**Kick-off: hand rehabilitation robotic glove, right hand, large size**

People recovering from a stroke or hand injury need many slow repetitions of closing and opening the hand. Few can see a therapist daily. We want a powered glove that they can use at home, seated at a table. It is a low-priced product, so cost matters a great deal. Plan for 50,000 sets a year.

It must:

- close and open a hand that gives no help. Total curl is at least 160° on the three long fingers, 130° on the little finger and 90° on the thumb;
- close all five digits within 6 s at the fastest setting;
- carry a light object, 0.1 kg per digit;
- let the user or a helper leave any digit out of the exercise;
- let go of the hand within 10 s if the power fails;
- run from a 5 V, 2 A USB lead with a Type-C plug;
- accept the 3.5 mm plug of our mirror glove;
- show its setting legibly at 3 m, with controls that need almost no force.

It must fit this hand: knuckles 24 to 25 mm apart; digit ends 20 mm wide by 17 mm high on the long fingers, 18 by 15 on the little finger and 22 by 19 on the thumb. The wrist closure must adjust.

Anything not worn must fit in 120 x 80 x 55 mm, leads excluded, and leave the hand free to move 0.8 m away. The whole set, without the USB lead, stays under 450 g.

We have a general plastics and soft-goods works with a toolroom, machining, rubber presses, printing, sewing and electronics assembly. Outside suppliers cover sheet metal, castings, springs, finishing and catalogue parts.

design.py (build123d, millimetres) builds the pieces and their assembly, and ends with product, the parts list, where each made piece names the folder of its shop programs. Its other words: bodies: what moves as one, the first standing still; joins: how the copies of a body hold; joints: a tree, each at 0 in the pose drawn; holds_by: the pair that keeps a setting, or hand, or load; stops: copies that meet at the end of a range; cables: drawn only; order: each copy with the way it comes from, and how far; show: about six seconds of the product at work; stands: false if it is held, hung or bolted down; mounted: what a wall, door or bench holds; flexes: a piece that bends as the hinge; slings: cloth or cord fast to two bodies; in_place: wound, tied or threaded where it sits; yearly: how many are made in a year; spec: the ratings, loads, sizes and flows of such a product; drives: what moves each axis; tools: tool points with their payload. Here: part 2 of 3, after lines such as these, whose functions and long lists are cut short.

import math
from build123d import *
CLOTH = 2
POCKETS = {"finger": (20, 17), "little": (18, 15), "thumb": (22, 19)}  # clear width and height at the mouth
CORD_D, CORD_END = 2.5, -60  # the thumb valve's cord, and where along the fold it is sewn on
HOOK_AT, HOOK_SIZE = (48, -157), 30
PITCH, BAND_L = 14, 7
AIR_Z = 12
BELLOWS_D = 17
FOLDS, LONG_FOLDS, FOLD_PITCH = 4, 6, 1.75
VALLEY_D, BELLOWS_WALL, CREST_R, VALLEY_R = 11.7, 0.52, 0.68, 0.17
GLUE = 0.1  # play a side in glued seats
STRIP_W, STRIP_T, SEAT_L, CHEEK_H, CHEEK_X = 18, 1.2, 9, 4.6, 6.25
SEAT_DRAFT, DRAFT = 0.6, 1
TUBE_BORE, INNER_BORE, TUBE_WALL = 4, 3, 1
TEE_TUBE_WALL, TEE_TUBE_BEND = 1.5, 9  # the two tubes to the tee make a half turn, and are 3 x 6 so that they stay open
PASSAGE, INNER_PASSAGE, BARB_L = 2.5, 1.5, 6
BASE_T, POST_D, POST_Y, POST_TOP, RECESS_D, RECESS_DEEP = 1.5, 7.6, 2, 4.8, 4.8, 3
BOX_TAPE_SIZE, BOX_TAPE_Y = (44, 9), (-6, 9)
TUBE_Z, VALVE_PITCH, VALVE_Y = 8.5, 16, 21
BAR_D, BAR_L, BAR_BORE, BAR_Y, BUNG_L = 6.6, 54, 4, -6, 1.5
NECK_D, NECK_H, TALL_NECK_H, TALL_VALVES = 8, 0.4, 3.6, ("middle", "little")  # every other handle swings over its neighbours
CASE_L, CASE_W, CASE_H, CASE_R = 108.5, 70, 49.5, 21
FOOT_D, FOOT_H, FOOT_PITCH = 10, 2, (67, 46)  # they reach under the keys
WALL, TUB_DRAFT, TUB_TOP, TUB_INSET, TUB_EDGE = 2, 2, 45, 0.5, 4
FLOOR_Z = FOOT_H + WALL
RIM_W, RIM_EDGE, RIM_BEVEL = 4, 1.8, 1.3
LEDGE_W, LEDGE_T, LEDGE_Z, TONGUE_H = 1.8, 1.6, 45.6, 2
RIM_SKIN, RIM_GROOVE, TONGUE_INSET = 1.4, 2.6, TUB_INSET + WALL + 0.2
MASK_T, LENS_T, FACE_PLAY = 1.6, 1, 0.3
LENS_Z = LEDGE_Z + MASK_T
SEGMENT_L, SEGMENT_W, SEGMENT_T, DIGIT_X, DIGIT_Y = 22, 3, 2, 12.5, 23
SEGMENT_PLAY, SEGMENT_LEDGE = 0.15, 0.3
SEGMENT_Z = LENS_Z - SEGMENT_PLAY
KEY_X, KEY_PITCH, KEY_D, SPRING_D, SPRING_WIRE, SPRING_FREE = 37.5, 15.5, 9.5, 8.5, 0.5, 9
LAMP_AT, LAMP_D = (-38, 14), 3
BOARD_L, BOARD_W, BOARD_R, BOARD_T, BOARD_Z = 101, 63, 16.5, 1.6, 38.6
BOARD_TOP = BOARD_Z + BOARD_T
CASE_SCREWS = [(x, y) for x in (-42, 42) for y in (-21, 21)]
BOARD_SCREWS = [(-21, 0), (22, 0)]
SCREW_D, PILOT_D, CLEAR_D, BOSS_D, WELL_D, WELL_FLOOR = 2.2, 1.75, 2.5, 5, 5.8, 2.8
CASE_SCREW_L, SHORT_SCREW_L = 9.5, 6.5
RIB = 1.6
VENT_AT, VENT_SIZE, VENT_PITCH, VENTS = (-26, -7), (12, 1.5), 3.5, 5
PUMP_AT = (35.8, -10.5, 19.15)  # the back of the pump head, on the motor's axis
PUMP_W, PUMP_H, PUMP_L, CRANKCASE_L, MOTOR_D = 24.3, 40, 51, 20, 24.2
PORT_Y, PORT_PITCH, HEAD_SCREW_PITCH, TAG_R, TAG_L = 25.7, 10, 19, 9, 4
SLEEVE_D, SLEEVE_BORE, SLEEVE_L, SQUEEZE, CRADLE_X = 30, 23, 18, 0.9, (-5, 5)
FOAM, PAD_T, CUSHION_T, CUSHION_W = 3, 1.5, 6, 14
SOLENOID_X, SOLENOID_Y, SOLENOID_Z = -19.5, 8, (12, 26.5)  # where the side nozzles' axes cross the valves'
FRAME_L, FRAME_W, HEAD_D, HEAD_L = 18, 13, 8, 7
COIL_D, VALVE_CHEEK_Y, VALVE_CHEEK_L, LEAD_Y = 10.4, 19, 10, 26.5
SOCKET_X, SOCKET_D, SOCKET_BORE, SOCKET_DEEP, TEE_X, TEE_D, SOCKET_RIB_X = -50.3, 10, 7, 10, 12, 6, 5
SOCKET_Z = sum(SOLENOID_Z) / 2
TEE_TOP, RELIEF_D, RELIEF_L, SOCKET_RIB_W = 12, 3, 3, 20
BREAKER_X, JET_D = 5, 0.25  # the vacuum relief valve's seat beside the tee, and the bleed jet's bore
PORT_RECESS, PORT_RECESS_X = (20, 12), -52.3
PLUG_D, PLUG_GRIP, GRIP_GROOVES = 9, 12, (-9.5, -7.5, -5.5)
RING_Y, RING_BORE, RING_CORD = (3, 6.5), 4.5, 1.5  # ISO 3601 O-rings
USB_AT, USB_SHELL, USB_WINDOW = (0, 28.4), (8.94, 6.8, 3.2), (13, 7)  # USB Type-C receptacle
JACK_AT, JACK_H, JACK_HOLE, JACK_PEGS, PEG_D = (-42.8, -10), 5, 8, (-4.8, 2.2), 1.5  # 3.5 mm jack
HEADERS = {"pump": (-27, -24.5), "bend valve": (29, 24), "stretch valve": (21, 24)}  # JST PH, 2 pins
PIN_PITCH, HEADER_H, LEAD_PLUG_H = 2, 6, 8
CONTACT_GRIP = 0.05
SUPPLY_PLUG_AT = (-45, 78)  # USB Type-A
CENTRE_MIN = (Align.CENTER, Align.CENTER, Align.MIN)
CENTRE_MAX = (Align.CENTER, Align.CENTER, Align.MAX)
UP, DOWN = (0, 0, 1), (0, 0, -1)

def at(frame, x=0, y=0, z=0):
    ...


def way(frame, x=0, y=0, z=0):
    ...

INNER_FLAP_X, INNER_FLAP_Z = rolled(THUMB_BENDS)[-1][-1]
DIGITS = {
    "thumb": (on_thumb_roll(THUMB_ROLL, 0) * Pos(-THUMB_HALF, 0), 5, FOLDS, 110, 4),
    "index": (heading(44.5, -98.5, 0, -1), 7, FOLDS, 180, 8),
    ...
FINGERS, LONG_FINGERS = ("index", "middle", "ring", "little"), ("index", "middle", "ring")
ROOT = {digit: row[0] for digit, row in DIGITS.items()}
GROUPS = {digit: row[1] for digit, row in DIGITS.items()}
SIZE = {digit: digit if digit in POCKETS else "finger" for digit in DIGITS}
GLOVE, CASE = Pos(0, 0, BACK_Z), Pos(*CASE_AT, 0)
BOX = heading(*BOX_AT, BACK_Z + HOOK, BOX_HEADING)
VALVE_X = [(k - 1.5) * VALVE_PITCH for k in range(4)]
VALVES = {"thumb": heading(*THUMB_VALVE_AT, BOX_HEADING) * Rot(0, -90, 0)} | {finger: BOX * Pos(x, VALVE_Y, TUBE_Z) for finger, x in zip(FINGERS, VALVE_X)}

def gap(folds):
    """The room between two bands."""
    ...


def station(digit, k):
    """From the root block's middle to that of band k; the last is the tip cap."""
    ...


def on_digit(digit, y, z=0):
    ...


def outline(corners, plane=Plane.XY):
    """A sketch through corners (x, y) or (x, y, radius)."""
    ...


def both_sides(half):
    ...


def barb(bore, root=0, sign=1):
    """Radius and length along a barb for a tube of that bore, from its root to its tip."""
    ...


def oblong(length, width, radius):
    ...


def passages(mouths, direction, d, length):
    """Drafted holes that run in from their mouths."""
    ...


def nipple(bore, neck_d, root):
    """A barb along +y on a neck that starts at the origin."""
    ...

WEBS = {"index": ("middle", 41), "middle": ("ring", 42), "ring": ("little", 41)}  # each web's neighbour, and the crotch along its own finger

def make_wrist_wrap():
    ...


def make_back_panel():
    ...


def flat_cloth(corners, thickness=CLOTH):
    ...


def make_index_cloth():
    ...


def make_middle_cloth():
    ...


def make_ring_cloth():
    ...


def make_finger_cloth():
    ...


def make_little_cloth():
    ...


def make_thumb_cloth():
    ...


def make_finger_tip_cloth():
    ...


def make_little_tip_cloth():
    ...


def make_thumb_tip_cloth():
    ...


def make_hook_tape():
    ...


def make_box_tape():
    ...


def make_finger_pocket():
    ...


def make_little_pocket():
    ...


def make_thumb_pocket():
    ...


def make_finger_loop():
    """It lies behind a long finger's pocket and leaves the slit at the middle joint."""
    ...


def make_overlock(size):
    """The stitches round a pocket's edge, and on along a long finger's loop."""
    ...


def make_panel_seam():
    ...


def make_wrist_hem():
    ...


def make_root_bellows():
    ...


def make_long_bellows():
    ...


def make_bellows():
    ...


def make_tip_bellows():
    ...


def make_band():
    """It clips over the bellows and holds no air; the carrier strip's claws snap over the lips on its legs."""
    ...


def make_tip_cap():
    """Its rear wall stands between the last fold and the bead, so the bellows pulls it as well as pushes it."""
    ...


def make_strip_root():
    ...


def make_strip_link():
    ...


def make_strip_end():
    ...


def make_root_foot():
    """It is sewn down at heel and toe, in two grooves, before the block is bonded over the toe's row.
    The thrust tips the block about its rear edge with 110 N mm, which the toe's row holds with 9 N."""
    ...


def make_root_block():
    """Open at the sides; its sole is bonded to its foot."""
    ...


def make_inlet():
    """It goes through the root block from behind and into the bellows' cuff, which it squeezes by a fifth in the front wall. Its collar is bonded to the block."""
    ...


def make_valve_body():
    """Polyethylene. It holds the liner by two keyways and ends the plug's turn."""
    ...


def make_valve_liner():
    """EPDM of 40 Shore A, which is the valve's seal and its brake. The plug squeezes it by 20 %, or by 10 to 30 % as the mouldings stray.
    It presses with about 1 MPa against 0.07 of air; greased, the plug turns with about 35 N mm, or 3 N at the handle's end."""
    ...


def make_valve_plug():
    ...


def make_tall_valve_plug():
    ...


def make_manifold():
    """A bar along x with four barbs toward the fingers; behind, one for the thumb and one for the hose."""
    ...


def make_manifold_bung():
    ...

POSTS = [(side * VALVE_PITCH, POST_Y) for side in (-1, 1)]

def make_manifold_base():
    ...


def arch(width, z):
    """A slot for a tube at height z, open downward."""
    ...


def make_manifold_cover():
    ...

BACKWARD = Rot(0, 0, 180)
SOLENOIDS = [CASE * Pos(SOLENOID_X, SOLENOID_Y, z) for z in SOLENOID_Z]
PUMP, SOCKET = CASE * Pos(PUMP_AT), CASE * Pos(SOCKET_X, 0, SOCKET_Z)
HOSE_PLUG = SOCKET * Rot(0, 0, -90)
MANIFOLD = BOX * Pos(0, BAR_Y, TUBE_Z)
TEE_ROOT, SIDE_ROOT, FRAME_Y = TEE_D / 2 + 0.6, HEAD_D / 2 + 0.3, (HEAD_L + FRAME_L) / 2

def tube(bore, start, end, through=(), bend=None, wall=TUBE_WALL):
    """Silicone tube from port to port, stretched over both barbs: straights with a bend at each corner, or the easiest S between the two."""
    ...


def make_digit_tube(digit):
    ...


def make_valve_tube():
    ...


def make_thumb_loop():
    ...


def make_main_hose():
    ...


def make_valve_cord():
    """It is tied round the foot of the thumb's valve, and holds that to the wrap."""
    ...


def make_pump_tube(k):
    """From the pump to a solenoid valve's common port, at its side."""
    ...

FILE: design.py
def make_tee_tube():
    """From the switched port on a solenoid valve's axis, round to the tee."""
    tee_x, turn_y = SOCKET_X + TEE_X, -TEE_ROOT - BARB_L - TEE_TUBE_BEND - 0.2
    return tube(INNER_BORE, Pos(SOLENOID_X, SOLENOID_Y - HEAD_L / 2) * BACKWARD, Pos(tee_x, -TEE_ROOT) * BACKWARD, [(SOLENOID_X, turn_y, 0), (tee_x, turn_y, 0)], TEE_TUBE_BEND, TEE_TUBE_WALL)


# ---------------------------------------------------------------- controller


def case_outline(inset, z):
    with BuildSketch(Plane.XY.offset(z)) as sketch:
        RectangleRounded(CASE_L - 2 * inset, CASE_W - 2 * inset, CASE_R - inset)
    return sketch.sketch


def tub_room():
    with BuildPart() as room:
        extrude(case_outline(TUB_INSET + WALL, TUB_TOP), FLOOR_Z - TUB_TOP, taper=TUB_DRAFT)
        fillet(room.edges().group_by(Axis.Z)[0], TUB_EDGE - WALL)
    return room.part


def screw_wells():
    with BuildPart() as wells:
        with Locations(*[(x, y, FOOT_H) for x, y in CASE_SCREWS]):
            Cone(WELL_D / 2 + 0.4, WELL_D / 2, BOARD_Z - WELL_FLOOR - FOOT_H, align=CENTRE_MIN)
    return wells.part


USB_Z, JACK_Z = BOARD_Z - USB_SHELL[2] / 2, BOARD_Z - JACK_H / 2


def usb_window():
    with BuildPart() as window:
        with BuildSketch(Plane.XZ.offset(-BOARD_W / 2)):
            with Locations((USB_AT[0], USB_Z)):
                RectangleRounded(*USB_WINDOW, 2.5)
        extrude(amount=-CASE_R)
    return window.part


def end_windows():
    with BuildPart() as windows:
        with BuildSketch(Plane.YZ.offset(SOCKET_X)):
            with Locations((0, SOCKET_Z)):
                Circle(PLUG_D / 2 + 0.4)
            with Locations((JACK_AT[1], JACK_Z)):
                Circle(JACK_HOLE / 2)
        extrude(amount=-CASE_R)
        with BuildSketch(Plane.YZ.offset(PORT_RECESS_X)):
            with Locations((0, SOCKET_Z)):
                RectangleRounded(*PORT_RECESS, 4)
        extrude(amount=SOCKET_X - PORT_RECESS_X - CASE_R)
    return windows.part


def make_tub():
    _, pump_y, pump_z = PUMP_AT
    seat, floor = SLEEVE_D / 2 - SQUEEZE, Plane.XY.offset(FLOOR_Z)
    with BuildPart() as tub:
        extrude(case_outline(TUB_INSET, TUB_TOP), FOOT_H - TUB_TOP, taper=TUB_DRAFT)
        fillet(tub.edges().group_by(Axis.Z)[0], TUB_EDGE)
        add(tub_room(), mode=Mode.SUBTRACT)
        with Locations(*[(x, y, FLOOR_Z) for x, y in CASE_SCREWS]):  # posts under the board
            Cone(WELL_D / 2 + 1.7, WELL_D / 2 + 1.3, BOARD_Z - FLOOR_Z, align=CENTRE_MIN)
        with BuildSketch(floor):  # a web from each post to its corner
            for x, y in CASE_SCREWS:
                with Locations(Pos(x, y) * Rot(0, 0, math.degrees(math.atan2(y, math.copysign(y, x))))):
                    Rectangle(CASE_R / 2, RIB + 0.6, align=(Align.MIN, Align.CENTER))
        webs = extrude(amount=BOARD_Z - 1 - FLOOR_Z, taper=SEAT_DRAFT, mode=Mode.PRIVATE)
        add(webs & tub_room())
        with Locations(*[(x, y, FLOOR_Z) for x, y in CASE_SCREWS]):
            Cylinder(CLEAR_D / 2, BOARD_Z - FLOOR_Z, align=CENTRE_MIN, mode=Mode.SUBTRACT)
        add(screw_wells(), mode=Mode.SUBTRACT)
        with BuildSketch(floor):  # cradles for the motor and the air socket
            with Locations(*[(x, pump_y) for x in CRADLE_X]):
                Rectangle(RIB, 2 * seat + 4)
            with Locations((SOCKET_X + SOCKET_RIB_X + RIB / 2, 0)):  # its two webs take the plug's push into the end wall
                Rectangle(CASE_R / 2, SOCKET_RIB_W, align=(Align.MAX, Align.CENTER))
            with Locations((SOCKET_X + SOCKET_RIB_X - RIB / 2, 0)):
                Rectangle(CASE_R / 2, SOCKET_RIB_W - 2 * RIB, align=(Align.MAX, Align.CENTER), mode=Mode.SUBTRACT)
        cradles = extrude(amount=pump_z + 4 - FLOOR_Z, taper=SEAT_DRAFT, mode=Mode.PRIVATE)
        add(cradles & tub_room())
        for x, y, z, d in [*[(x, pump_y, pump_z, 2 * seat) for x in CRADLE_X], (SOCKET_X + SOCKET_RIB_X, 0, SOCKET_Z, SOCKET_D + 2 * GLUE)]:
            extrude(Plane.YZ.offset(x) * Pos(y, z + 5) * Rot(0, 0, 180) * arch(d, 5), RIB, both=True, mode=Mode.SUBTRACT)
        with BuildSketch(floor):  # cheeks for the solenoid valves
            with Locations(*[(SOLENOID_X + side * (FRAME_W + RIB + 0.6) / 2, VALVE_CHEEK_Y) for side in (-1, 1)]):
                Rectangle(RIB + 0.1, VALVE_CHEEK_L)
        extrude(amount=SOLENOID_Z[1] - FLOOR_Z, taper=SEAT_DRAFT)
        with BuildSketch(floor):  # vents
            with Locations(VENT_AT):
                with GridLocations(VENT_PITCH, 0, VENTS, 1):
                    SlotOverall(*VENT_SIZE, rotation=90)
        extrude(amount=-WALL, mode=Mode.SUBTRACT)
        add(usb_window(), mode=Mode.SUBTRACT)
        add(end_windows(), mode=Mode.SUBTRACT)
    return tub.part


def rim_groove():
    """It cores the rim from below."""
    with BuildPart() as groove:
        extrude(case_outline(RIM_SKIN, TUB_TOP), RIM_GROOVE, taper=TUB_DRAFT)
        extrude(case_outline(TONGUE_INSET, TUB_TOP), RIM_GROOVE, taper=-DRAFT, mode=Mode.SUBTRACT)
    return groove.part


def make_rim():
    with BuildPart() as rim:
        extrude(case_outline(0, TUB_TOP), CASE_H - TUB_TOP, taper=TUB_DRAFT)
        fillet(rim.edges().group_by(Axis.Z)[-1], RIM_EDGE)
        extrude(case_outline(TONGUE_INSET, TUB_TOP), -TONGUE_H, taper=5)
        add(rim_groove(), mode=Mode.SUBTRACT)
        extrude(case_outline(RIM_W, CASE_H), LEDGE_Z - CASE_H, taper=DRAFT, mode=Mode.SUBTRACT)
        chamfer(rim.faces().sort_by(Axis.Z)[-1].inner_wires()[0].edges(), RIM_BEVEL)
        extrude(case_outline(RIM_W + LEDGE_W, LEDGE_Z), -LEDGE_T, mode=Mode.SUBTRACT)
        extrude(case_outline(RIM_W, LEDGE_Z - LEDGE_T), -TONGUE_H, mode=Mode.SUBTRACT)
    return rim.part


# The digit: segments a to f round the outside, with their long edges outward, and g in the middle
SEGMENTS = {"a": (0, DIGIT_Y, 0), "b": (DIGIT_X, DIGIT_Y / 2, -90), "c": (DIGIT_X, -DIGIT_Y / 2, -90), "d": (0, -DIGIT_Y, 180), "e": (-DIGIT_X, -DIGIT_Y / 2, 90), "f": (-DIGIT_X, DIGIT_Y / 2, 90), "g": (0, 0, 0)}
KEYS = {"mode": (KEY_X, KEY_PITCH), "power": (KEY_X, 0), "level": (KEY_X, -KEY_PITCH)}


def segment_corners(name, more=0):
    x, y = SEGMENT_L / 2 + more, SEGMENT_W / 2 + more
    if name == "g":
        return both_sides([(x - y - 0.6, -y), (x - 0.5, 0), (x - y - 0.6, y)])
    return both_sides([(x - 2, -y), (x, y - 0.9), (x, y)])


def segment_place(name, z):
    x, y, turn = SEGMENTS[name]
    return Pos(x, y, z) * Rot(0, 0, turn)


def light_guide(name):
    with BuildPart() as guide:
        extrude(outline(segment_corners(name)), SEGMENT_T, dir=DOWN)
    return guide.part


def make_segment():
    return light_guide("a")


def make_middle_segment():
    return light_guide("g")


def light_wells():
    """Under each segment's seat a well down to its lamp, and one for the indicator."""
    with BuildPart() as wells:
        for name in SEGMENTS:
            face = Plane(segment_place(name, LENS_Z))
            extrude(outline(segment_corners(name, SEGMENT_PLAY), face), SEGMENT_T + SEGMENT_PLAY, dir=DOWN)
            extrude(outline(segment_corners(name, -SEGMENT_LEDGE), face), BOARD_TOP - LENS_Z, taper=SEAT_DRAFT)
        with Locations((*LAMP_AT, BOARD_TOP)):
            Cone(LAMP_D / 2 - 0.1, LAMP_D / 2, LENS_Z - BOARD_TOP, align=CENTRE_MIN)
    return wells.part


def pilot_holes():
    return passages([(x, y, BOARD_TOP) for x, y in CASE_SCREWS + BOARD_SCREWS], UP, PILOT_D + 0.05, LEDGE_Z + 0.5 - BOARD_TOP)


def make_light_mask():
    """It keeps each lamp's light in its own segment, carries the board, and draws the rim down on the tub."""
    deep, wide, high = LEDGE_Z - BOARD_TOP, 2 * DIGIT_X, DIGIT_Y
    with BuildPart() as mask:
        extrude(case_outline(RIM_W + FACE_PLAY, LEDGE_Z), MASK_T)
        with BuildSketch(Plane.XY.offset(LEDGE_Z)):
            RectangleRounded(wide + SEGMENT_W + 2.6, 2 * high + SEGMENT_W + 2.6, 3)
            with Locations(*CASE_SCREWS, *BOARD_SCREWS, LAMP_AT):
                Circle(BOSS_D / 2 + 0.2)
        extrude(amount=-deep, taper=DRAFT)
        with BuildSketch(Plane.XY.offset(BOARD_TOP)):
            with GridLocations(0, high, 1, 2):
                RectangleRounded(wide - SEGMENT_W - 2.4, high - SEGMENT_W - 2.4, 1.5)
        extrude(amount=deep, taper=DRAFT, mode=Mode.SUBTRACT)
        add(light_wells(), mode=Mode.SUBTRACT)
        with Locations(*[(x, y, LEDGE_Z) for x, y in KEYS.values()]):
            Cylinder(KEY_D / 2, MASK_T, align=CENTRE_MIN, mode=Mode.SUBTRACT)
        add(pilot_holes(), mode=Mode.SUBTRACT)
    return mask.part


def make_lens():
    with BuildPart() as lens:
        extrude(case_outline(RIM_W + FACE_PLAY, 0), LENS_T)
    return lens.part


def make_board():
    with BuildPart() as board:
        with BuildSketch():
            RectangleRounded(BOARD_L, BOARD_W, BOARD_R)
            with Locations(*CASE_SCREWS, *BOARD_SCREWS):
                Circle(CLEAR_D / 2, mode=Mode.SUBTRACT)
            with Locations(*[(JACK_AT[0] + x, JACK_AT[1]) for x in JACK_PEGS]):
                Circle(PEG_D / 2, mode=Mode.SUBTRACT)
        extrude(amount=BOARD_T)
    return board.part


def make_touch_spring():
    with BuildPart() as spring:
        with BuildSketch():
            Circle(SPRING_D / 2)
            Circle(SPRING_D / 2 - SPRING_WIRE, mode=Mode.SUBTRACT)
        extrude(amount=LENS_Z - BOARD_TOP)
    return spring.part


TEE_Z = [z - SOCKET_Z for z in SOLENOID_Z]


def socket_bore():
    r = SOCKET_BORE / 2
    with BuildPart() as bore:
        revolve(outline([(0, 0), (0, r + 0.5), (1, r + 0.03), (SOCKET_DEEP, r - 0.06), (TEE_X, PASSAGE / 2), (TEE_X, 0)]), Axis.X)
    return bore.part


def tee_bore():
    """It narrows from the relief valve's seat above and from the jet's below."""
    with BuildPart() as bore:
        revolve(outline([(0, -TEE_TOP), (RELIEF_D / 2, -TEE_TOP), (RELIEF_D / 2 - 0.12, 0), (RELIEF_D / 2, TEE_TOP), (0, TEE_TOP)], Plane.XZ.shift_origin((TEE_X, 0, 0))), Axis((TEE_X, 0, 0), UP))
    return bore.part


def tee_passages():
    length = TEE_ROOT + BARB_L
    return passages([(TEE_X, -length, z) for z in TEE_Z], (0, 1, 0), INNER_PASSAGE + 0.2, length)


def breaker_seat():
    return passages([(TEE_X + BREAKER_X, 0, 0)], (-1, 0, 0), RELIEF_D, BREAKER_X - 1)


def make_air_socket():
    """The hose plug's socket, in one with the tee to the two solenoid valves and the seats of the two relief valves and the jet."""
    r, collar = SOCKET_D / 2, SOCKET_D / 2 + 2
    flanges = [p for x in (SOCKET_RIB_X - RIB - 0.1, SOCKET_RIB_X + RIB + 0.1) for p in ((x - 0.7, r), (x - 0.6, collar), (x + 0.6, collar), (x + 0.7, r))]
    stem = [(TEE_X + 1, TEE_D / 2 - 0.4), (TEE_X + BREAKER_X, TEE_D / 2 - 0.4), (TEE_X + BREAKER_X, 0)]
    with BuildPart() as spigot:  # it lies along the mould's pull, so it has a taper and no barb; it stretches its tube by a third
        revolve(outline([(0, 0), (INNER_BORE / 2 + 0.5, 0), (INNER_BORE / 2 + 0.45, TEE_ROOT + INNER_BORE), (INNER_BORE / 2 + 0.15, TEE_ROOT + BARB_L), (0, TEE_ROOT + BARB_L)]), Axis.Y)
    with BuildPart() as socket:
        revolve(outline([(0, 0), (0, r), *flanges, (SOCKET_DEEP + 1, r), *stem]), Axis.X)
        with Locations((TEE_X, 0)):
            Cylinder(TEE_D / 2, 2 * TEE_TOP)
        with Locations(*[Pos(TEE_X, 0, z) * BACKWARD for z in TEE_Z]):
            add(spigot.part)
        add([socket_bore(), tee_bore(), tee_passages(), breaker_seat()], mode=Mode.SUBTRACT)
    return socket.part


PLUG_NOSE = SOCKET_DEEP - 0.7


def make_hose_plug():
    r, grip = SOCKET_BORE / 2 - 0.15, PLUG_D / 2
    root = RING_BORE / 2 + 0.1
    grooves = [p for y in RING_Y for p in ((r, y - 1.1), (root, y - 1), (root, y + 1), (r, y + 1.1))]
    ribs = [p for y in GRIP_GROOVES for p in ((grip, y - 0.6), (grip - 0.6, y - 0.3), (grip - 0.6, y + 0.3), (grip, y + 0.6))]
    with BuildPart() as plug:
        revolve(outline([
            *barb(TUBE_BORE, -PLUG_GRIP, -1)[::-1], (grip, 0.6 - PLUG_GRIP), *ribs, (grip, -0.05), (r, 0), *grooves, (r, PLUG_NOSE - 0.6), (r - 0.5, PLUG_NOSE),
            (PASSAGE / 2 + 0.1, PLUG_NOSE), (PASSAGE / 2 - 0.1, -PLUG_GRIP / 2), (PASSAGE / 2 + 0.05, -PLUG_GRIP - BARB_L),
        ]), Axis.Y)
    return plug.part


def make_o_ring():
    with BuildPart() as ring:
        Torus((RING_BORE + RING_CORD) / 2, RING_CORD / 2)
    return ring.part


def make_pump_head():
    """Crankcase, diaphragm and valve plates of the bought pump; the motor lies along -x."""
    foot, step = -PUMP_W / 2, MOTOR_D / 2 + 0.2
    top = foot + PUMP_H
    with BuildPart() as head:
        extrude(outline([(0, foot), (0, top), (-PUMP_W, top), (-PUMP_W, step), (-CRANKCASE_L, step), (-CRANKCASE_L, foot)]), PUMP_W / 2, both=True)
        with Locations(*[((x * HEAD_SCREW_PITCH - PUMP_W) / 2, top, z * HEAD_SCREW_PITCH / 2) for x in (-1, 1) for z in (-1, 1)]):
            Box(5.4, 3, 5.4, mode=Mode.SUBTRACT)
            Cylinder(1.8, 2, rotation=(90, 0, 0), align=CENTRE_MIN)
        ports = [Pos(-PUMP_W + 0.5, PORT_Y, side * PORT_PITCH / 2) * Rot(0, 0, 90) for side in (-1, 1)]
        with Locations(*ports):
            add(nipple(INNER_BORE, 4, 0.5))
            Cylinder(1.1, 2 * BARB_L + 2, rotation=(90, 0, 0), mode=Mode.SUBTRACT)
    return head.part


def make_pump_motor():
    with BuildPart() as motor:
        revolve(outline([(-CRANKCASE_L, 0), (-CRANKCASE_L, MOTOR_D / 2), (-PUMP_L, MOTOR_D / 2, 1), (-PUMP_L, 3.2), (-PUMP_L - 2, 3.2), (-PUMP_L - 2, 0)]), Axis.X)
        with Locations(*[(-PUMP_L - TAG_L / 2, side * TAG_R, 0) for side in (-1, 1)]):
            Box(TAG_L, 2.5, 0.5)
    return motor.part


def make_pump_sleeve():
    with BuildPart() as sleeve:
        Cylinder(SLEEVE_D / 2, SLEEVE_L)
        Cylinder(SLEEVE_BORE / 2, SLEEVE_L, mode=Mode.SUBTRACT)
    return sleeve.part


PUMP_PAD, VALVE_PAD, CUSHION = oblong(CRANKCASE_L - 2, PUMP_H - 8, 2), oblong(FRAME_W - 2, FRAME_L - 2, 1), oblong(SLEEVE_L, CUSHION_W, 2)


def make_pump_pad():
    return flat_cloth(PUMP_PAD, FOAM)


def make_pump_cushion():
    """Under the board, it holds the motor's sleeve down in its cradle."""
    return flat_cloth(CUSHION, CUSHION_T)


def make_valve_pad():
    return flat_cloth(VALVE_PAD, PAD_T)


def make_solenoid_valve():
    """The common port, at +x, goes to the pump. The plunger moves along y between two seats: the glove's port at -y, and the vent behind the coil."""
    along = (90, 0, 0)
    with BuildPart() as valve:
        with Locations((0, FRAME_Y, 0)):
            Box(FRAME_W, FRAME_L, FRAME_W)
            Box(FRAME_W, FRAME_L - 2.4, FRAME_W - 2, mode=Mode.SUBTRACT)
            Cylinder(COIL_D / 2, FRAME_L, rotation=along)
        Cylinder(HEAD_D / 2, HEAD_L, rotation=along)
        with Locations(BACKWARD):
            add(nipple(INNER_BORE, 4.4, HEAD_L / 2))
        with Locations(Rot(0, 0, -90)):
            add(nipple(INNER_BORE, 4.4, SIDE_ROOT))
        with Locations((0, FRAME_Y + FRAME_L / 2, 0)):
            Cylinder(1.5, 1.2, rotation=along)
            Cylinder(0.75, 6, rotation=along, mode=Mode.SUBTRACT)
        for plane in (Plane.XZ.offset(-1), Plane.YZ):
            with BuildSketch(plane):
                Circle(0.9)
            extrude(amount=FRAME_L, mode=Mode.SUBTRACT)
    return valve.part


def make_relief_valve():
    with BuildPart() as valve:
        revolve(outline([(0.75, -RELIEF_L), (RELIEF_D / 2 - 0.05, -RELIEF_L), (RELIEF_D / 2, 0), (3.2, 0), (3.2, 5.5, 0.6), (0, 5.5), (0, 1), (0.75, 1)], Plane.XZ), Axis.Z)
    return valve.part


def make_bleed_jet():
    with BuildPart() as jet:
        revolve(outline([(0.75, -RELIEF_L), (RELIEF_D / 2 - 0.05, -RELIEF_L), (RELIEF_D / 2, 0), (2.2, 0), (2.2, 1), (JET_D / 2, 1), (JET_D / 2, 0.5), (0.75, 0)], Plane.XZ), Axis.Z)
    return jet.part


def make_usb_socket():
    wide, long, high = USB_SHELL
    with BuildPart() as socket:
        with BuildSketch(Plane.XZ):
            RectangleRounded(wide, high, 1.2)
        extrude(amount=long / 2, both=True)
        with BuildSketch(Plane.XZ.offset(-long / 2)):
            SlotOverall(8.3, 2.5)
        extrude(amount=6.2, mode=Mode.SUBTRACT)
    return socket.part


USB_PLUG_L = 24


def make_usb_plug():
    """Type-C, its origin at the socket's mouth."""
    with BuildPart() as plug:
        with BuildSketch(Plane.XZ.offset(-0.3)):
            SlotOverall(8.3, 2.5 + CONTACT_GRIP)
        extrude(amount=6.3)
        with BuildSketch(Plane.XZ.offset(-0.3)):
            RectangleRounded(11.5, 6, 2.5)
        extrude(amount=-17)
        revolve(outline([(0, 17), (2.6, 17), (2, USB_PLUG_L), (0, USB_PLUG_L)]), Axis.Y)
    return plug.part


def make_supply_plug():
    """Type-A, lying on the table; its lead leaves along +x."""
    with BuildPart() as plug:
        with BuildSketch(Plane.YZ):
            with Locations((0, 3.5)):
                RectangleRounded(15, 7, 2)
        extrude(amount=-20)
        with Locations((-26, 0, 3.5)):
            Box(12, 12, 4.5)
        with Locations((-27, 0, 4.4)):
            Box(10, 11.2, 1.9, mode=Mode.SUBTRACT)
    return plug.part


def make_mirror_jack():
    with BuildPart() as jack:
        with Locations((-0.3, 0, 0)):
            Box(11.8, 5.8, JACK_H)
        with Locations((-6.2, 0, 0)):
            Cylinder(2.3, 4, rotation=(0, 90, 0))
            Cylinder(1.8, 21, rotation=(0, 90, 0), mode=Mode.SUBTRACT)
    return jack.part


def make_header():
    with BuildPart() as header:
        Box(5.9, 4.5, HEADER_H, align=CENTRE_MAX)
        with Locations((0, 0, -1.2)):
            Box(4.9, 3.5, HEADER_H, align=CENTRE_MAX, mode=Mode.SUBTRACT)
        with Locations((0, 2, -2)):  # keyway
            Box(1.2, 1, HEADER_H, align=CENTRE_MAX, mode=Mode.SUBTRACT)
    return header.part


def make_lead_plug():
    with BuildPart() as plug:
        with Locations((0, 0, -1.2)):
            Box(4.9, 3.5 + CONTACT_GRIP, LEAD_PLUG_H - 1.2, align=CENTRE_MAX)
        with Locations((0, 1.9, -2.2)):  # key
            Box(1, 0.7, LEAD_PLUG_H - 2.2, align=CENTRE_MAX)
        with Locations((0, 0, -LEAD_PLUG_H)):
            Box(5.8, 4.5, 1, align=CENTRE_MIN)
    return plug.part


def make_screw(length):
    with BuildPart() as screw:
        r = SCREW_D / 2
        revolve(outline([(0, -length), (0.2, -length), (r, 1.8 - length), (r, 0), (2.1, 0), (2.1, 1), (1.4, 1.8), (0, 1.8)], Plane.XZ), Axis.Z)
        with BuildSketch(Plane.XY.offset(1.8)):
            Rectangle(2, 0.5)
            Rectangle(0.5, 2)
        extrude(amount=-1, mode=Mode.SUBTRACT)
    return screw.part


def make_foot():
    with BuildPart() as foot:
        Cone(FOOT_D * 0.42, FOOT_D / 2, FOOT_H, align=CENTRE_MAX)
    return foot.part


# ---------------------------------------------------------------- where the copies stand

BANDS = [(digit, k) for digit in DIGITS for k in range(1, GROUPS[digit])]
TIPS = [(digit, GROUPS[digit]) for digit in DIGITS]
LONG_GROUPS = [(digit, 1) for digit in DIGITS if DIGITS[digit][2] == LONG_FOLDS]
ROOT_GROUPS = [(digit, 1) for digit in DIGITS if DIGITS[digit][2] == FOLDS]
LINKS = [(digit, k) for digit, k in BANDS if k > 1]
LOW_VALVES = [digit for digit in DIGITS if digit not in TALL_VALVES]
FLIP = Rot(180, 0, 0)


def group_place(digit, k):
    folds = DIGITS[digit][2] if k == 1 else FOLDS
    return on_digit(digit, station(digit, k) - BAND_L / 2 - gap(folds) / 2, AIR_Z)


def pocket_place(digit):
    return on_digit(digit, station(digit, GROUPS[digit] - 2))


if __name__ == "__main__":
    finger_cloth, tip_cloth, finger_pocket, finger_loop, finger_seam = make_finger_cloth(), make_finger_tip_cloth(), make_finger_pocket(), make_finger_loop(), make_overlock("finger")
    strip_root, link, strip_end, band, tip_cap = make_strip_root(), make_strip_link(), make_strip_end(), make_band(), make_tip_cap()
    root_bellows, long_bellows, short_bellows, tip_bellows = make_root_bellows(), make_long_bellows(), make_bellows(), make_tip_bellows()
    root_foot, root_block, inlet, relief_valve = make_root_foot(), make_root_block(), make_inlet(), make_relief_valve()
    valve_body, liner, low_plug, tall_plug, valve_tube = make_valve_body(), make_valve_liner(), make_valve_plug(), make_tall_valve_plug(), make_valve_tube()
    bung, box_tape, o_ring = make_manifold_bung(), make_box_tape(), make_o_ring()
    segment, touch_spring, solenoid, valve_pad, tee_tube = make_segment(), make_touch_spring(), make_solenoid_valve(), make_valve_pad(), make_tee_tube()
    header, lead_plug, case_screw, short_screw, foot = make_header(), make_lead_plug(), make_screw(CASE_SCREW_L), make_screw(SHORT_SCREW_L), make_foot()
    assembly = Compound(children=[
        GLOVE * make_wrist_wrap(),  # Wrist wrap-1
        GLOVE * Pos(*HOOK_AT, INNER_FLAP_Z) * make_hook_tape(),  # Hook tape-1
        GLOVE * make_back_panel(),  # Back panel-1
        on_digit("index", 0) * make_index_cloth(),  # Index cloth-1
        on_digit("middle", 0) * make_middle_cloth(),  # Middle cloth-1
        on_digit("ring", 0) * make_ring_cloth(),  # Ring cloth-1
        on_digit("little", station("little", 1)) * make_little_cloth(),  # Little cloth-1
        on_digit("thumb", station("thumb", 1)) * make_thumb_cloth(),  # Thumb cloth-1
        *[on_digit(finger, station(finger, 3)) * finger_cloth for finger in LONG_FINGERS],  # Finger cloth
        *[pocket_place(finger) * tip_cloth for finger in LONG_FINGERS],  # Finger tip cloth
        pocket_place("little") * make_little_tip_cloth(),  # Little tip cloth-1
        pocket_place("thumb") * make_thumb_tip_cloth(),  # Thumb tip cloth-1
        *[pocket_place(finger) * finger_pocket for finger in LONG_FINGERS],  # Finger pocket
        pocket_place("little") * make_little_pocket(),  # Little pocket-1
        pocket_place("thumb") * make_thumb_pocket(),  # Thumb pocket-1

        *[pocket_place(finger) * finger_loop for finger in LONG_FINGERS],  # Finger loop
        *[pocket_place(finger) * finger_seam for finger in LONG_FINGERS],  # Finger seam
        pocket_place("little") * make_overlock("little"),  # Little seam-1
        pocket_place("thumb") * make_overlock("thumb"),  # Thumb seam-1
        GLOVE * make_panel_seam(),  # Panel seam-1
        GLOVE * make_wrist_hem(),  # Wrist hem-1
        *[on_digit(digit, 0) * root_foot for digit in DIGITS],  # Root foot
        *[on_digit(digit, station(digit, 1)) * strip_root for digit in DIGITS],  # Strip root
        *[on_digit(digit, station(digit, k)) * link for digit, k in LINKS],  # Strip link
        *[on_digit(digit, station(digit, GROUPS[digit])) * strip_end for digit in DIGITS],  # Strip end
        *[on_digit(digit, station(digit, k)) * band for digit, k in BANDS],  # Band
        *[on_digit(digit, station(digit, GROUPS[digit])) * tip_cap for digit in DIGITS],  # Tip cap
        *[group_place(*group) * root_bellows for group in ROOT_GROUPS],  # Root bellows
        *[group_place(*group) * long_bellows for group in LONG_GROUPS],  # Long bellows
        *[group_place(*group) * short_bellows for group in LINKS],  # Bellows
        *[group_place(*group) * tip_bellows for group in TIPS],  # Tip bellows
        *[on_digit(digit, 0) * root_block for digit in DIGITS],  # Root block
        *[on_digit(digit, 0, AIR_Z) * inlet for digit in DIGITS],  # Inlet
        make_digit_tube("thumb"),  # Thumb tube-1
        make_digit_tube("index"),  # Index tube-1
        make_digit_tube("middle"),  # Middle tube-1
        make_digit_tube("ring"),  # Ring tube-1
        make_digit_tube("little"),  # Little tube-1
        *[place * valve_body for place in VALVES.values()],  # Valve body
        *[place * liner for place in VALVES.values()],  # Valve liner
        *[VALVES[digit] * low_plug for digit in LOW_VALVES],  # Valve plug
        *[VALVES[digit] * tall_plug for digit in TALL_VALVES],  # Tall valve plug
        *[BOX * Pos(x, 0, TUBE_Z) * valve_tube for x in VALVE_X],  # Valve tube
        MANIFOLD * make_manifold(),  # Manifold-1
        *[MANIFOLD * Rot(0, side * 90, 0) * Pos(0, 0, BAR_L / 2) * bung for side in (-1, 1)],  # Manifold bung
        BOX * make_manifold_base(),  # Manifold base-1
        BOX * make_manifold_cover(),  # Manifold cover-1
        *[BOX * Pos(x, y, RECESS_DEEP) * FLIP * short_screw for x, y in POSTS],  # Cover screw
        *[BOX * Pos(0, y) * box_tape for y in BOX_TAPE_Y],  # Box tape
        make_thumb_loop(),  # Thumb loop-1
        make_valve_cord(),  # Valve cord-1
        make_main_hose(),  # Main hose-1
        HOSE_PLUG * make_hose_plug(),  # Hose plug-1
        *[HOSE_PLUG * Pos(0, y) * Rot(90, 0, 0) * o_ring for y in RING_Y],  # O-ring
        CASE * make_tub(),  # Tub-1
        CASE * make_rim(),  # Rim-1
        CASE * make_light_mask(),  # Light mask-1
        *[CASE * segment_place(name, SEGMENT_Z) * segment for name in "acdef"],  # Segment
        CASE * segment_place("b", SEGMENT_Z) * segment,  # Unlit segment-1
        CASE * segment_place("g", SEGMENT_Z) * make_middle_segment(),  # Middle segment-1
        CASE * Pos(0, 0, LENS_Z) * make_lens(),  # Lens-1
        CASE * Pos(0, 0, BOARD_Z) * make_board(),  # Board-1
        *[CASE * Pos(x, y, BOARD_TOP) * touch_spring for x, y in KEYS.values()],  # Touch spring
        CASE * Pos(*USB_AT, USB_Z) * make_usb_socket(),  # USB socket-1
        CASE * Pos(*JACK_AT, JACK_Z) * make_mirror_jack(),  # Mirror jack-1
        *[CASE * Pos(x, y, BOARD_Z) * header for x, y in HEADERS.values()],  # Header
        *[CASE * Pos(x, y, BOARD_Z) * lead_plug for x, y in HEADERS.values()],  # Lead plug
        PUMP * make_pump_head(),  # Pump head-1
        PUMP * make_pump_motor(),  # Pump motor-1
        CASE * Pos(0, *PUMP_AT[1:]) * Rot(0, 90, 0) * make_pump_sleeve(),  # Pump sleeve-1
        PUMP * Pos(-CRANKCASE_L / 2, (PUMP_H - PUMP_W) / 2, -PUMP_W / 2) * make_pump_pad(),  # Pump pad-1
        CASE * Pos(0, PUMP_AT[1], BOARD_Z) * make_pump_cushion(),  # Pump cushion-1
        SOLENOIDS[0] * solenoid,  # Stretch valve-1
        SOLENOIDS[1] * solenoid,  # Bend valve-1
        *[place * Pos(0, FRAME_Y, -FRAME_W / 2) * valve_pad for place in SOLENOIDS],  # Valve pad
        make_pump_tube(0),  # Suction tube-1
        make_pump_tube(1),  # Pressure tube-1
        *[CASE * Pos(0, 0, z) * tee_tube for z in SOLENOID_Z],  # Tee tube
        SOCKET * make_air_socket(),  # Air socket-1
        SOCKET * Pos(TEE_X, 0, TEE_TOP) * relief_valve,  # Relief valve-1
        SOCKET * Pos(TEE_X + BREAKER_X, 0, 0) * Rot(0, 90, 0) * relief_valve,  # Vacuum relief valve-1
        SOCKET * Pos(TEE_X, 0, -TEE_TOP) * FLIP * make_bleed_jet(),  # Bleed jet-1
        *[CASE * Pos(x, y, BOARD_Z) * FLIP * short_screw for x, y in BOARD_SCREWS],  # Board screw
        *[CASE * Pos(x, y, BOARD_Z - WELL_FLOOR) * FLIP * case_screw for x, y in CASE_SCREWS],  # Case screw
        *[CASE * Pos(0, 0, FOOT_H) * place * foot for place in GridLocations(*FOOT_PITCH, 2, 2).local_locations],  # Foot
        CASE * Pos(USB_AT[0], USB_AT[1] + USB_SHELL[1] / 2, USB_Z) * make_usb_plug(),  # USB plug-1
        CASE * Pos(*SUPPLY_PLUG_AT, 0) * make_supply_plug(),  # Supply plug-1
    ])


# ---------------------------------------------------------------- the product


def copies(piece, keys):
    return {key: f"{piece}-{n}" for n, key in enumerate(keys, 1)}


def numbered(piece, count):
    return list(copies(piece, range(count)).values())


def sized(piece):
    """Each digit's copy of a piece that comes in three sizes."""
    return copies(f"Finger {piece}", LONG_FINGERS) | {digit: f"{digit.title()} {piece}-1" for digit in ("little", "thumb")}


BAND = copies("Band", BANDS) | copies("Tip cap", TIPS) | copies("Root block", [(digit, 0) for digit in DIGITS])
LINK = copies("Strip root", [(digit, 1) for digit in DIGITS]) | copies("Strip link", LINKS) | copies("Strip end", TIPS)
BELLOWS = copies("Root bellows", ROOT_GROUPS) | copies("Long bellows", LONG_GROUPS) | copies("Bellows", LINKS) | copies("Tip bellows", TIPS)
POCKET, SEAM, TIP_CLOTH = sized("pocket"), sized("seam"), sized("tip cloth")
# Each length of the blue back, by the band under which it begins
BACK = {(digit, 1): f"{digit.title()} cloth-1" for digit in DIGITS} | copies("Finger cloth", [(finger, 3) for finger in LONG_FINGERS]) | {(digit, n - 2): TIP_CLOTH[digit] for digit, n in TIPS}
ROOT_FOOT, INLET, VALVE_BODY, LINER = (copies(piece, DIGITS) for piece in ("Root foot", "Inlet", "Valve body", "Valve liner"))
VALVE_PLUG = copies("Valve plug", LOW_VALVES) | copies("Tall valve plug", TALL_VALVES)
LOOP, VALVE_TUBE = copies("Finger loop", LONG_FINGERS), copies("Valve tube", FINGERS)
TUBE = {digit: f"{digit.title()} tube-1" for digit in DIGITS}
TOES_ON_PANEL = ("index", "middle")
GUIDES = [*numbered("Segment", 5), "Unlit segment-1", "Middle segment-1"]

# Worn, the strip lies 10 mm above the finger's axis and must lengthen by 31 mm in a curl of 180 degrees: the first folds give 8 mm and each of the six ties 3.8 mm.
# The folds then open by 9.5 mm on their axis and 13 mm at the top, which strains their rounds by 30 and 50 % (up to 70 on the little finger), of the 300 % that the rubber bears.
# At the end of the curl they leave 6.6 N and 66 N mm of the air's push (on the little finger 5.3 N and 45 N mm); tie and cloth hold back 4 N.
# The first folds leave 7.7 N at 8 mm, where the 10 mm of cloth between the root foot's toe and the first seat take 6 N.
HINGES = [(digit, k) for digit in DIGITS for k in range(2, GROUPS[digit] + 1)]
HAND_JOINTS = {digit: ("MCP", "IP") if digit == "thumb" else ("MCP", "PIP", "DIP") for digit in DIGITS}


def hinge(digit, k):
    return f"{digit} {HAND_JOINTS[digit][k // 2 - 1]} {'ab'[k % 2]}"


def limb(digit, k):
    return f"{digit} {k}" if k else "hand"


def carried(digit, k):
    """What moves with band k."""
    return [
        *[table[digit, k] for table in (BAND, LINK, BELLOWS, BACK) if (digit, k) in table],
        *[table[digit] for table, behind in ((POCKET, 2), (LOOP, 2), (SEAM, 0)) if digit in table and k == GROUPS[digit] - behind],
    ]


def curl(share, digits=DIGITS):
    bent = {hinge(digit, k): round(share * DIGITS[digit][3] / (GROUPS[digit] - 1), 1) for digit, k in HINGES if digit in digits}
    return bent | {f"{digit} stretch": round(share * DIGITS[digit][4], 1) for digit in digits}


# The bellows' mean diameter is 13.8 mm: it pushes with 9 N at the 60 kPa that the pump holds against the jet, and with 10.5 N where the relief valve opens.
# The vacuum relief valve limits its pull to 4.5 N, or 6.5 N with the folds' spring; drawn out by a stiff finger, the folds would cave in at just under 35 kPa.
PRESSURE, RELIEF_PRESSURE, VACUUM, STROKE_SECONDS = 0.06, 0.07, 0.03, 5
PISTON = math.pi / 4 * ((BELLOWS_D + VALLEY_D) / 2 - BELLOWS_WALL) ** 2
LEVER = AIR_Z - STRIP_T
BACK_BEND = 5.3  # suction ends where the crests are pressed together


def drive(joint, digit, k, lever):
    rated, peak = (round(pressure * PISTON * lever, 3) for pressure in (PRESSURE, RELIEF_PRESSURE))
    return {"joint": joint, "by": [BAND[digit, k - 1], BELLOWS[digit, k]], "rated": rated, "peak": peak, "speed": curl(1)[joint] / STROKE_SECONDS}


def step(names, direction, travel):
    return {"put": [names] if isinstance(names, str) else list(names), "from": list(direction), "travel": travel}


def actuator_steps(digit):
    ahead, up, groups = way(ROOT[digit], 0, 1), way(ROOT[digit], 0, 0, 1), range(1, GROUPS[digit] + 1)
    return [
        {"group": f"{digit} actuator", "steps": [
            {"put": [BAND[digit, 0]]},
            {"group": f"{digit} bellows", "steps": [{"put": [BELLOWS[digit, 1]]}, *[step(BELLOWS[digit, k], ahead, 10) for k in groups[1:]]]},
            step(f"@{digit} bellows", ahead, 10), step(INLET[digit], -ahead, 25), step([BAND[digit, k] for k in groups], up, 25),
        ]},
        step(f"@{digit} actuator", up, 25), step(TUBE[digit], -ahead, 10),
    ]


def cloth_steps(digit):
    """The pocket is overlocked while the cloth is still bare."""
    up = way(ROOT[digit], 0, 0, 1)
    return [
        *[step(BACK[digit, k], up, 10) for k in range(1, GROUPS[digit], 2)],
        *[step(table[digit], -up, 20) for table in (POCKET, LOOP) if digit in table], {"put": [SEAM[digit]], "in_place": "threaded"},
    ]


def strip_steps(digit):
    """The strip goes on in one: its group only names the seats of the one moulding."""
    up, seats = way(ROOT[digit], 0, 0, 1), [LINK[digit, k] for k in range(1, GROUPS[digit] + 1)]
    return [
        step(ROOT_FOOT[digit], up, 10),
        {"group": f"{digit} strip", "steps": [{"put": seats[:1]}, *[step(seat, up, 10) for seat in seats[1:]]]}, step(f"@{digit} strip", up, 10),
    ]


def seat_join(digit, k):
    """Seats are sewn on. No needle reaches those over a pocket or loop: they are bonded with polyurethane hot-melt film, on a heated finger that goes into the pocket."""
    return "glue" if k >= GROUPS[digit] - 2 else "sew"


X, Y = Vector(1, 0, 0), Vector(0, 1, 0)
TAG_X, COIL_X = PUMP_AT[0] - PUMP_L - TAG_L, SOLENOID_X + COIL_D / 2 - 0.4


def lead(header, pin, *route):
    """One core of a lead, from its plug under the board. Its slack lets the panel be lifted until the plug can be reached."""
    x, y = HEADERS[header]
    start = (x + (pin - 0.5) * PIN_PITCH, y, BOARD_Z - LEAD_PLUG_H)
    return {"d": 1, "finish": ("red plastic", "black plastic")[pin], "through": [["hand", at(CASE, *point), direction] for point, direction in ((start, DOWN), *route)]}


def pump_lead(pin):
    """It reaches the motor's tag between the two tee tubes."""
    x, tag_y, z = HEADERS["pump"][0] + (pin - 0.5) * PIN_PITCH, PUMP_AT[1] + (2 * pin - 1) * TAG_R, PUMP_AT[2]
    slack = ((x, -29.5, 12), DOWN), ((x, -26.5, 7), Y), ((x, -23.5, 13), UP)
    return lead("pump", pin, *slack, *([((x, -15, z), Y), ((x, -6, z), Y)] if pin else []), ((TAG_X, tag_y, z), X))


def valve_lead(header, z, lane, pin):
    y = LEAD_Y - 2 + lane + pin * 1.2
    return lead(header, pin, ((HEADERS[header][0] - 9, y, 8), -X), ((2, y, 26), -X), ((COIL_X, LEAD_Y, z + 2 - 4 * pin), -X))


WRISTWARD = way(BOX, 0, -1)
BLUE, BLACK, LIGHT_BLUE = "#1238c4 fabric", "#17171a fabric", "#1778dc plastic"


def made(folder, material, finish, **more):
    return {"folder": folder, "material": material, "finish": finish, **more}


def hose(bore, finish="black rubber", wall=TUBE_WALL):
    outside = bore + 2 * wall
    return {"bought": f"silicone tube {bore} x {outside:g}, 70 Shore A, cut to length", "material": "silicone", "finish": finish, "tube": outside}


def thread(stitch, finish):
    return {"bought": f"polyester sewing thread, {stitch} stitch", "material": "fabric", "finish": finish}


PINCH = ("thumb", "index")
RESTING = [f"{digit} valve" for digit in DIGITS if digit not in PINCH]
PUMP_NAME = "diaphragm air pump with motor 5 V 1.5 W, 3 L/min, -65 to +80 kPa"

product = {
    "name": "Hand rehabilitation robotic glove",
    "yearly": 50000,
    "pieces": {
        "Wrist wrap": made("wrist_wrap", "fabric", BLACK),
        "Hook tape": made("hook_tape", "fabric", BLACK),
        "Box tape": made("box_tape", "fabric", BLACK),
        "Back panel": made("back_panel", "fabric", BLUE),
        "Index cloth": made("index_cloth", "fabric", BLUE),
        "Middle cloth": made("middle_cloth", "fabric", BLUE),
        "Ring cloth": made("ring_cloth", "fabric", BLUE),
        "Little cloth": made("little_cloth", "fabric", BLUE),
        "Thumb cloth": made("thumb_cloth", "fabric", BLUE),
        "Finger cloth": made("finger_cloth", "fabric", BLUE),
        **{f"{size.title()} tip cloth": made(f"{size}_tip_cloth", "fabric", BLUE) for size in POCKETS},
        **{f"{size.title()} pocket": made(f"{size}_pocket", "fabric", BLUE) for size in POCKETS},
        "Finger loop": made("finger_loop", "fabric", BLUE),
        **{f"{size.title()} seam": thread("overlock", "#0e2488 fabric") for size in POCKETS},
        "Panel seam": thread("zigzag", BLACK),
        "Wrist hem": thread("zigzag", BLACK),
        "Valve cord": {"bought": f"elastic cord {CORD_D} mm, cut to length", "material": "fabric", "finish": BLACK},
        "Root foot": made("root_foot", "TPU", "black plastic", flexible=True),  # 90 Shore A, like the strip
        "Strip root": made("strip_root", "TPU", LIGHT_BLUE, flexible=True),
        "Strip link": made("strip_link", "TPU", LIGHT_BLUE, flexible=True),
        "Strip end": made("strip_end", "TPU", LIGHT_BLUE, flexible=True),
        "Band": made("band", "ABS", "black plastic"),
        "Tip cap": made("tip_cap", "ABS", "black plastic"),
        "Root bellows": made("root_bellows", "silicone", "black rubber", flexible=True),  # 70 Shore A
        "Long bellows": made("long_bellows", "silicone", "black rubber", flexible=True),
        "Bellows": made("bellows", "silicone", "black rubber", flexible=True),
        "Tip bellows": made("tip_bellows", "silicone", "black rubber", flexible=True),
        "Root block": made("root_block", "ABS", "black plastic"),
        "Inlet": made("inlet", "ABS", "black plastic"),
        "Valve body": made("valve_body", "LDPE", "black plastic"),
        "Valve liner": made("valve_liner", "rubber EPDM", "black rubber"),
        "Valve plug": made("valve_plug", "acetal (POM)", "white plastic"),
        "Tall valve plug": made("tall_valve_plug", "acetal (POM)", "white plastic"),
        "Manifold": made("manifold", "ABS", "black plastic"),
        "Manifold bung": made("manifold_bung", "ABS", "black plastic"),
        "Manifold base": made("manifold_base", "ABS", "black plastic"),
        "Manifold cover": made("manifold_cover", "ABS", "#242628 plastic"),
        "Hose plug": made("hose_plug", "acetal (POM)", "black plastic"),
        "Tub": made("tub", "ABS", "black plastic"),
        "Rim": made("rim", "ABS", "#b9c0c4 paint"),
        "Light mask": made("light_mask", "ABS", "#08080a plastic"),
        "Segment": made("segment", "PC", "#dcdcff plastic"),
        "Unlit segment": made("segment", "PC", "#141418 plastic"),
        "Middle segment": made("middle_segment", "PC", "#dcdcff plastic"),
        "Lens": made("lens", "acrylic", "clear"),  # printed black from behind, but for the digit and the keys
        "Board": made("board", "FR4", "black plastic"),
        "Touch spring": made("touch_spring", "spring steel", "nickel"),
        "Air socket": made("air_socket", "ABS", "black plastic"),
        "Pump sleeve": made("pump_sleeve", "foam", "dark grey foam"),
        "Pump pad": made("pump_pad", "foam", "dark grey foam"),
        "Pump cushion": made("pump_cushion", "foam", "dark grey foam"),
        "Valve pad": made("valve_pad", "foam", "dark grey foam"),
        **{name: hose(TUBE_BORE) for name in ("Thumb tube", "Index tube", "Middle tube", "Ring tube", "Little tube", "Valve tube", "Thumb loop", "Main hose")},
        **{name: hose(INNER_BORE, "white rubber") for name in ("Suction tube", "Pressure tube")},
        "Tee tube": hose(INNER_BORE, "white rubber", TEE_TUBE_WALL),
        "O-ring": {"bought": f"ORING {RING_BORE}x{RING_CORD}", "material": "rubber NBR"},
        "Pump head": {"bought": PUMP_NAME, "material": "PA6", "finish": "#e8e2cf plastic", "grams": 23},
        "Pump motor": {"bought": PUMP_NAME, "material": "steel DC01", "finish": "zinc steel", "grams": 48},
        "Bend valve": {"bought": "3/2 solenoid air valve 5 V 1.1 W, normally closed", "material": "steel DC01", "finish": "zinc steel", "grams": 15},
        "Stretch valve": {"bought": "3/2 solenoid air valve 5 V 1.1 W, normally open", "material": "steel DC01", "finish": "zinc steel", "grams": 15},
        "Relief valve": {"bought": f"air relief valve {RELIEF_PRESSURE * 1000:.0f} kPa", "material": "brass C360", "finish": "brass", "grams": 1},
        "Vacuum relief valve": {"bought": f"air vacuum relief valve -{VACUUM * 1000:.0f} kPa", "material": "brass C360", "finish": "brass", "grams": 1},
        "Bleed jet": {"bought": f"air restrictor, orifice {JET_D} mm", "material": "brass C360", "finish": "brass", "grams": 0.2},
        "USB socket": {"bought": "USB Type-C receptacle GCT USB4125, 5 V 3 A", "material": "stainless steel 304", "finish": "nickel", "grams": 0.6},
        "Mirror jack": {"bought": "3.5 mm jack socket PJ-320D", "material": "PA6", "finish": "black plastic", "grams": 0.5},
        "Header": {"bought": "JST PH header B2B-PH-K, 2 A", "material": "PA6", "finish": "white plastic", "grams": 0.2},
        "Lead plug": {"bought": "JST PH plug PHR-2, 2 A", "material": "PA6", "finish": "white plastic", "grams": 0.2},
        "USB plug": {"bought": "USB Type-C plug of a 5 V 2 A lead", "material": "PVC", "finish": "white plastic", "grams": 2.5},
        "Supply plug": {"bought": "USB Type-A plug of a 5 V 2 A lead", "material": "PVC", "finish": "white plastic", "grams": 5},
        "Board screw": {"bought": f"TAPPING {SCREW_D}x{SHORT_SCREW_L}"},
        "Cover screw": {"bought": f"TAPPING {SCREW_D}x{SHORT_SCREW_L}"},
        "Case screw": {"bought": f"TAPPING {SCREW_D}x{CASE_SCREW_L}"},
        "Foot": {"bought": f"FOOT {FOOT_D}x{FOOT_H}"},
    },
    "bodies": {"hand": ["Wrist wrap-1"], **{limb(*key): carried(*key) for key in LINK}, **{f"{digit} plug": [VALVE_PLUG[digit]] for digit in DIGITS}},
    "joins": [
        ["Wrist wrap-1", "Back panel-1", "sew"],
        ["Wrist wrap-1", "Hook tape-1", "sew"],  # to the inner flap only; the outer flap hooks on it, as tight as the wrist needs
        *[[tape, "Manifold base-1", "glue"] for tape in numbered("Box tape", 2)],
        *[[tape, "Wrist wrap-1", "sew"] for tape in numbered("Box tape", 2)],  # hooked into the wrap's loop face, and peeled off to reach the cover's screws
        ["Panel seam-1", "Wrist wrap-1", "sew"], ["Panel seam-1", "Back panel-1", "sew"], ["Wrist hem-1", "Wrist wrap-1", "sew"],
        *[[cloth, BACK.get((digit, k - 2), "Back panel-1"), "sew"] for (digit, k), cloth in BACK.items()], [BACK["thumb", 1], "Wrist wrap-1", "sew"],
        *[[BACK[finger, 1], BACK[neighbour, 1], "sew"] for finger, (neighbour, _) in WEBS.items()],
        # A seat over a cross seam is fixed to the cloth on both sides of it; the first seat's rear row goes through the back panel, on the thumb through the wrap
        *[[cloth, LINK[digit, k + more], seat_join(digit, k + more)] for (digit, k), cloth in BACK.items() for more in range(3)],
        *[[one[digit], other[digit], "sew"] for digit in DIGITS for one, other in ((POCKET, TIP_CLOTH), (SEAM, TIP_CLOTH), (SEAM, POCKET))],
        *[[LOOP[digit], other, "sew"] for digit, n in TIPS if digit in LOOP for other in (BACK[digit, n - 4], TIP_CLOTH[digit], POCKET[digit])],
        *[[SEAM[digit], LOOP[digit], "sew"] for digit in LOOP],
        *[[ROOT_FOOT[digit], "Wrist wrap-1", "sew"] for digit in DIGITS], *[[ROOT_FOOT[finger], "Back panel-1", "sew"] for finger in TOES_ON_PANEL],
        *[[BELLOWS[digit, k - 1], BELLOWS[digit, k], "glue"] for digit, k in HINGES],
        *[[BAND[key], table[key], "snap"] for key in LINK for table in (LINK, BELLOWS)], *[[BAND[digit, 0], BELLOWS[digit, 1], "snap"] for digit in DIGITS],
        # Root block and tip cap take the bellows' whole thrust, so they are bonded to their seats
        *[[BAND[digit, k], seat, "glue"] for digit, n in TIPS for k, seat in ((0, ROOT_FOOT[digit]), (n, LINK[digit, n]))],
        *[[INLET[digit], BAND[digit, 0], "glue"] for digit in DIGITS], *[[INLET[digit], BELLOWS[digit, 1], "press"] for digit in DIGITS],
        ["Valve cord-1", VALVE_BODY["thumb"], "tie"], ["Valve cord-1", "Wrist wrap-1", "sew"],
        *[[VALVE_PLUG[digit], VALVE_BODY[digit], "snap"] for digit in DIGITS], *[[LINER[digit], VALVE_BODY[digit], "press"] for digit in DIGITS],
        # Every tube is stretched over a barb or spigot
        *[[TUBE[digit], other, "press"] for digit in DIGITS for other in (INLET[digit], VALVE_BODY[digit])],
        *[[VALVE_TUBE[finger], other, "press"] for finger in FINGERS for other in (VALVE_BODY[finger], "Manifold-1")],
        *[["Thumb loop-1", other, "press"] for other in (VALVE_BODY["thumb"], "Manifold-1")],
        *[["Main hose-1", other, "press"] for other in ("Hose plug-1", "Manifold-1")],
        *[[name, other, "press"] for feed, valve, branch in (("Suction tube-1", "Stretch valve-1", "Tee tube-1"), ("Pressure tube-1", "Bend valve-1", "Tee tube-2"))
          for name, other in ((feed, "Pump head-1"), (feed, valve), (branch, valve), (branch, "Air socket-1"))],
        *[[bung, "Manifold-1", "glue"] for bung in numbered("Manifold bung", 2)],
        *[[ring, other, "press"] for ring in numbered("O-ring", 2) for other in ("Hose plug-1", "Air socket-1")],  # their friction holds the plug, which a hand pulls out
        *[[name, "Air socket-1", "glue"] for name in ("Tub-1", "Relief valve-1", "Vacuum relief valve-1", "Bleed jet-1")],
        ["Pump sleeve-1", "Pump motor-1", "press"], ["Rim-1", "Light mask-1", "glue"],
        # Pads, cushion, lens and feet are self-adhesive
        ["Pump pad-1", "Tub-1", "glue"], ["Pump pad-1", "Pump head-1", "glue"], ["Pump cushion-1", "Board-1", "glue"],
        ["Valve pad-1", "Tub-1", "glue"], ["Valve pad-1", "Stretch valve-1", "glue"], ["Valve pad-2", "Stretch valve-1", "glue"], ["Valve pad-2", "Bend valve-1", "glue"],
        ["Lens-1", "Light mask-1", "glue"], *[[name, "Tub-1", "glue"] for name in numbered("Foot", 4)],
        *[[name, "Board-1", "solder"] for name in ("USB socket-1", "Mirror jack-1", *numbered("Header", 3), *numbered("Touch spring", 3))],
        # Plugs are held by their contact springs, and pull out
        *[[plug, header, "press"] for plug, header in zip(numbered("Lead plug", 3), numbered("Header", 3))], ["USB plug-1", "USB socket-1", "press"],
    ],
    "joints": [
        # The air moves it, and the spring of folds and cloth ends its travel
        *[{"name": f"{digit} stretch", "type": "slide", "on": "hand", "moves": limb(digit, 1), "at": group_place(digit, 1).position, "axis": way(ROOT[digit], 0, 1),
           "range": [0, DIGITS[digit][4]], "flexes": BELLOWS[digit, 1], "holds_by": "load"} for digit in DIGITS],
        *[{"name": hinge(digit, k), "type": "hinge", "on": limb(digit, k - 1), "moves": limb(digit, k), "at": at(on_digit(digit, station(digit, k) - PITCH / 2, STRIP_T)),
           "axis": way(ROOT[digit], -1), "range": [-BACK_BEND, curl(1)[hinge(digit, k)]], "flexes": BELLOWS[digit, k]} for digit, k in HINGES],
        *[{"name": f"{digit} valve", "type": "hinge", "on": "hand", "moves": f"{digit} plug", "at": place.position, "axis": way(place, 0, 0, 1), "range": [0, 90],
           "holds_by": [VALVE_PLUG[digit], LINER[digit]]} for digit, place in VALVES.items()],
    ],
    "stops": [{"joint": f"{digit} valve", "at": end, "between": [VALVE_PLUG[digit], VALVE_BODY[digit]]} for digit in DIGITS for end in (0, 90)],
    # What folds between two bodies and is fast to both. The cloth stretches and the ties open as the digit curls, so none of them goes taut
    "slings": [
        *[[cloth, limb(digit, k if k > 1 else 0), limb(digit, k + 2)] for (digit, k), cloth in BACK.items()],
        *[[table[digit], limb(digit, n - 2), limb(digit, n)] for digit, n in TIPS for table in (POCKET, SEAM)],
        *[[LINK[digit, k], limb(digit, k - 1), limb(digit, k)] for digit, k in HINGES if k % 2 == 0],  # these seats stand on the middle of a length of cloth
    ],
    # One pump moves all open digits together. It is listed as one drive for each group of folds
    "drives": [*[drive(f"{digit} stretch", digit, 1, 1) for digit in DIGITS], *[drive(hinge(digit, k), digit, k, LEVER / 1000) for digit, k in HINGES]],
    "tools": [{"on": BAND[digit, n], "at": at(on_digit(digit, station(digit, n), -CLOTH - POCKETS[SIZE[digit]][1] / 2)), "payload_kg": 0.1} for digit, n in TIPS],
    # Supply: one rail, 5 V 2 A from a USB adaptor, through the lead, the Type-C socket and a 1.5 A resettable fuse.
    #   Pump motor, 0.3 A (1 A stalled): switch Q1, header J3, its lead. The controller reads its current on a shunt, and stops and beeps after half a second over 0.7 A.
    #   Bend valve (upper), 0.22 A: switch Q2, header J4, its lead. Its common port is on the pump's outlet, which feeds the glove (on) or blows into the case (off).
    #   Stretch valve (lower), 0.22 A: switch Q3, header J5, its lead. Its common port is on the pump's inlet, which draws from the case (on) or from the glove (off).
    #   Both on, the hand closes; both off, it opens. The two relief valves keep the glove between -30 and +70 kPa.
    #   The jet bleeds 0.7 L/min at 60 kPa, so the pressure follows the pump's speed. The controller raises that over the stroke, and the level sets how far:
    #   at the top level five digits close in 5 s, and one alone in 3 s.
    #   Touch keys: springs on the board, to the controller's touch inputs. The power key stops the pump and holds both valves on for a second, then off:
    #   air passes in and then out through the pump's own valves, and frees the hand. Without power, pressure leaves the same way, and the jet breaks a vacuum in 5 s.
    #   Mirror glove's switch: jack J2. The glove itself has no wire and no sensor.
    "cables": [
        {"d": 3.2, "finish": "white plastic", "through": [
            ["hand", at(CASE, USB_AT[0], USB_AT[1] + USB_SHELL[1] / 2 + USB_PLUG_L, USB_Z), Y], ["hand", at(CASE, 4, 76, 20), DOWN], ["hand", at(CASE, *SUPPLY_PLUG_AT, 3.5), -X]]},
        *[pump_lead(pin) for pin in (0, 1)],
        *[valve_lead(header, z, lane, pin) for header, z, lane in zip(("stretch valve", "bend valve"), SOLENOID_Z, (0, 2.4)) for pin in (0, 1)],
    ],
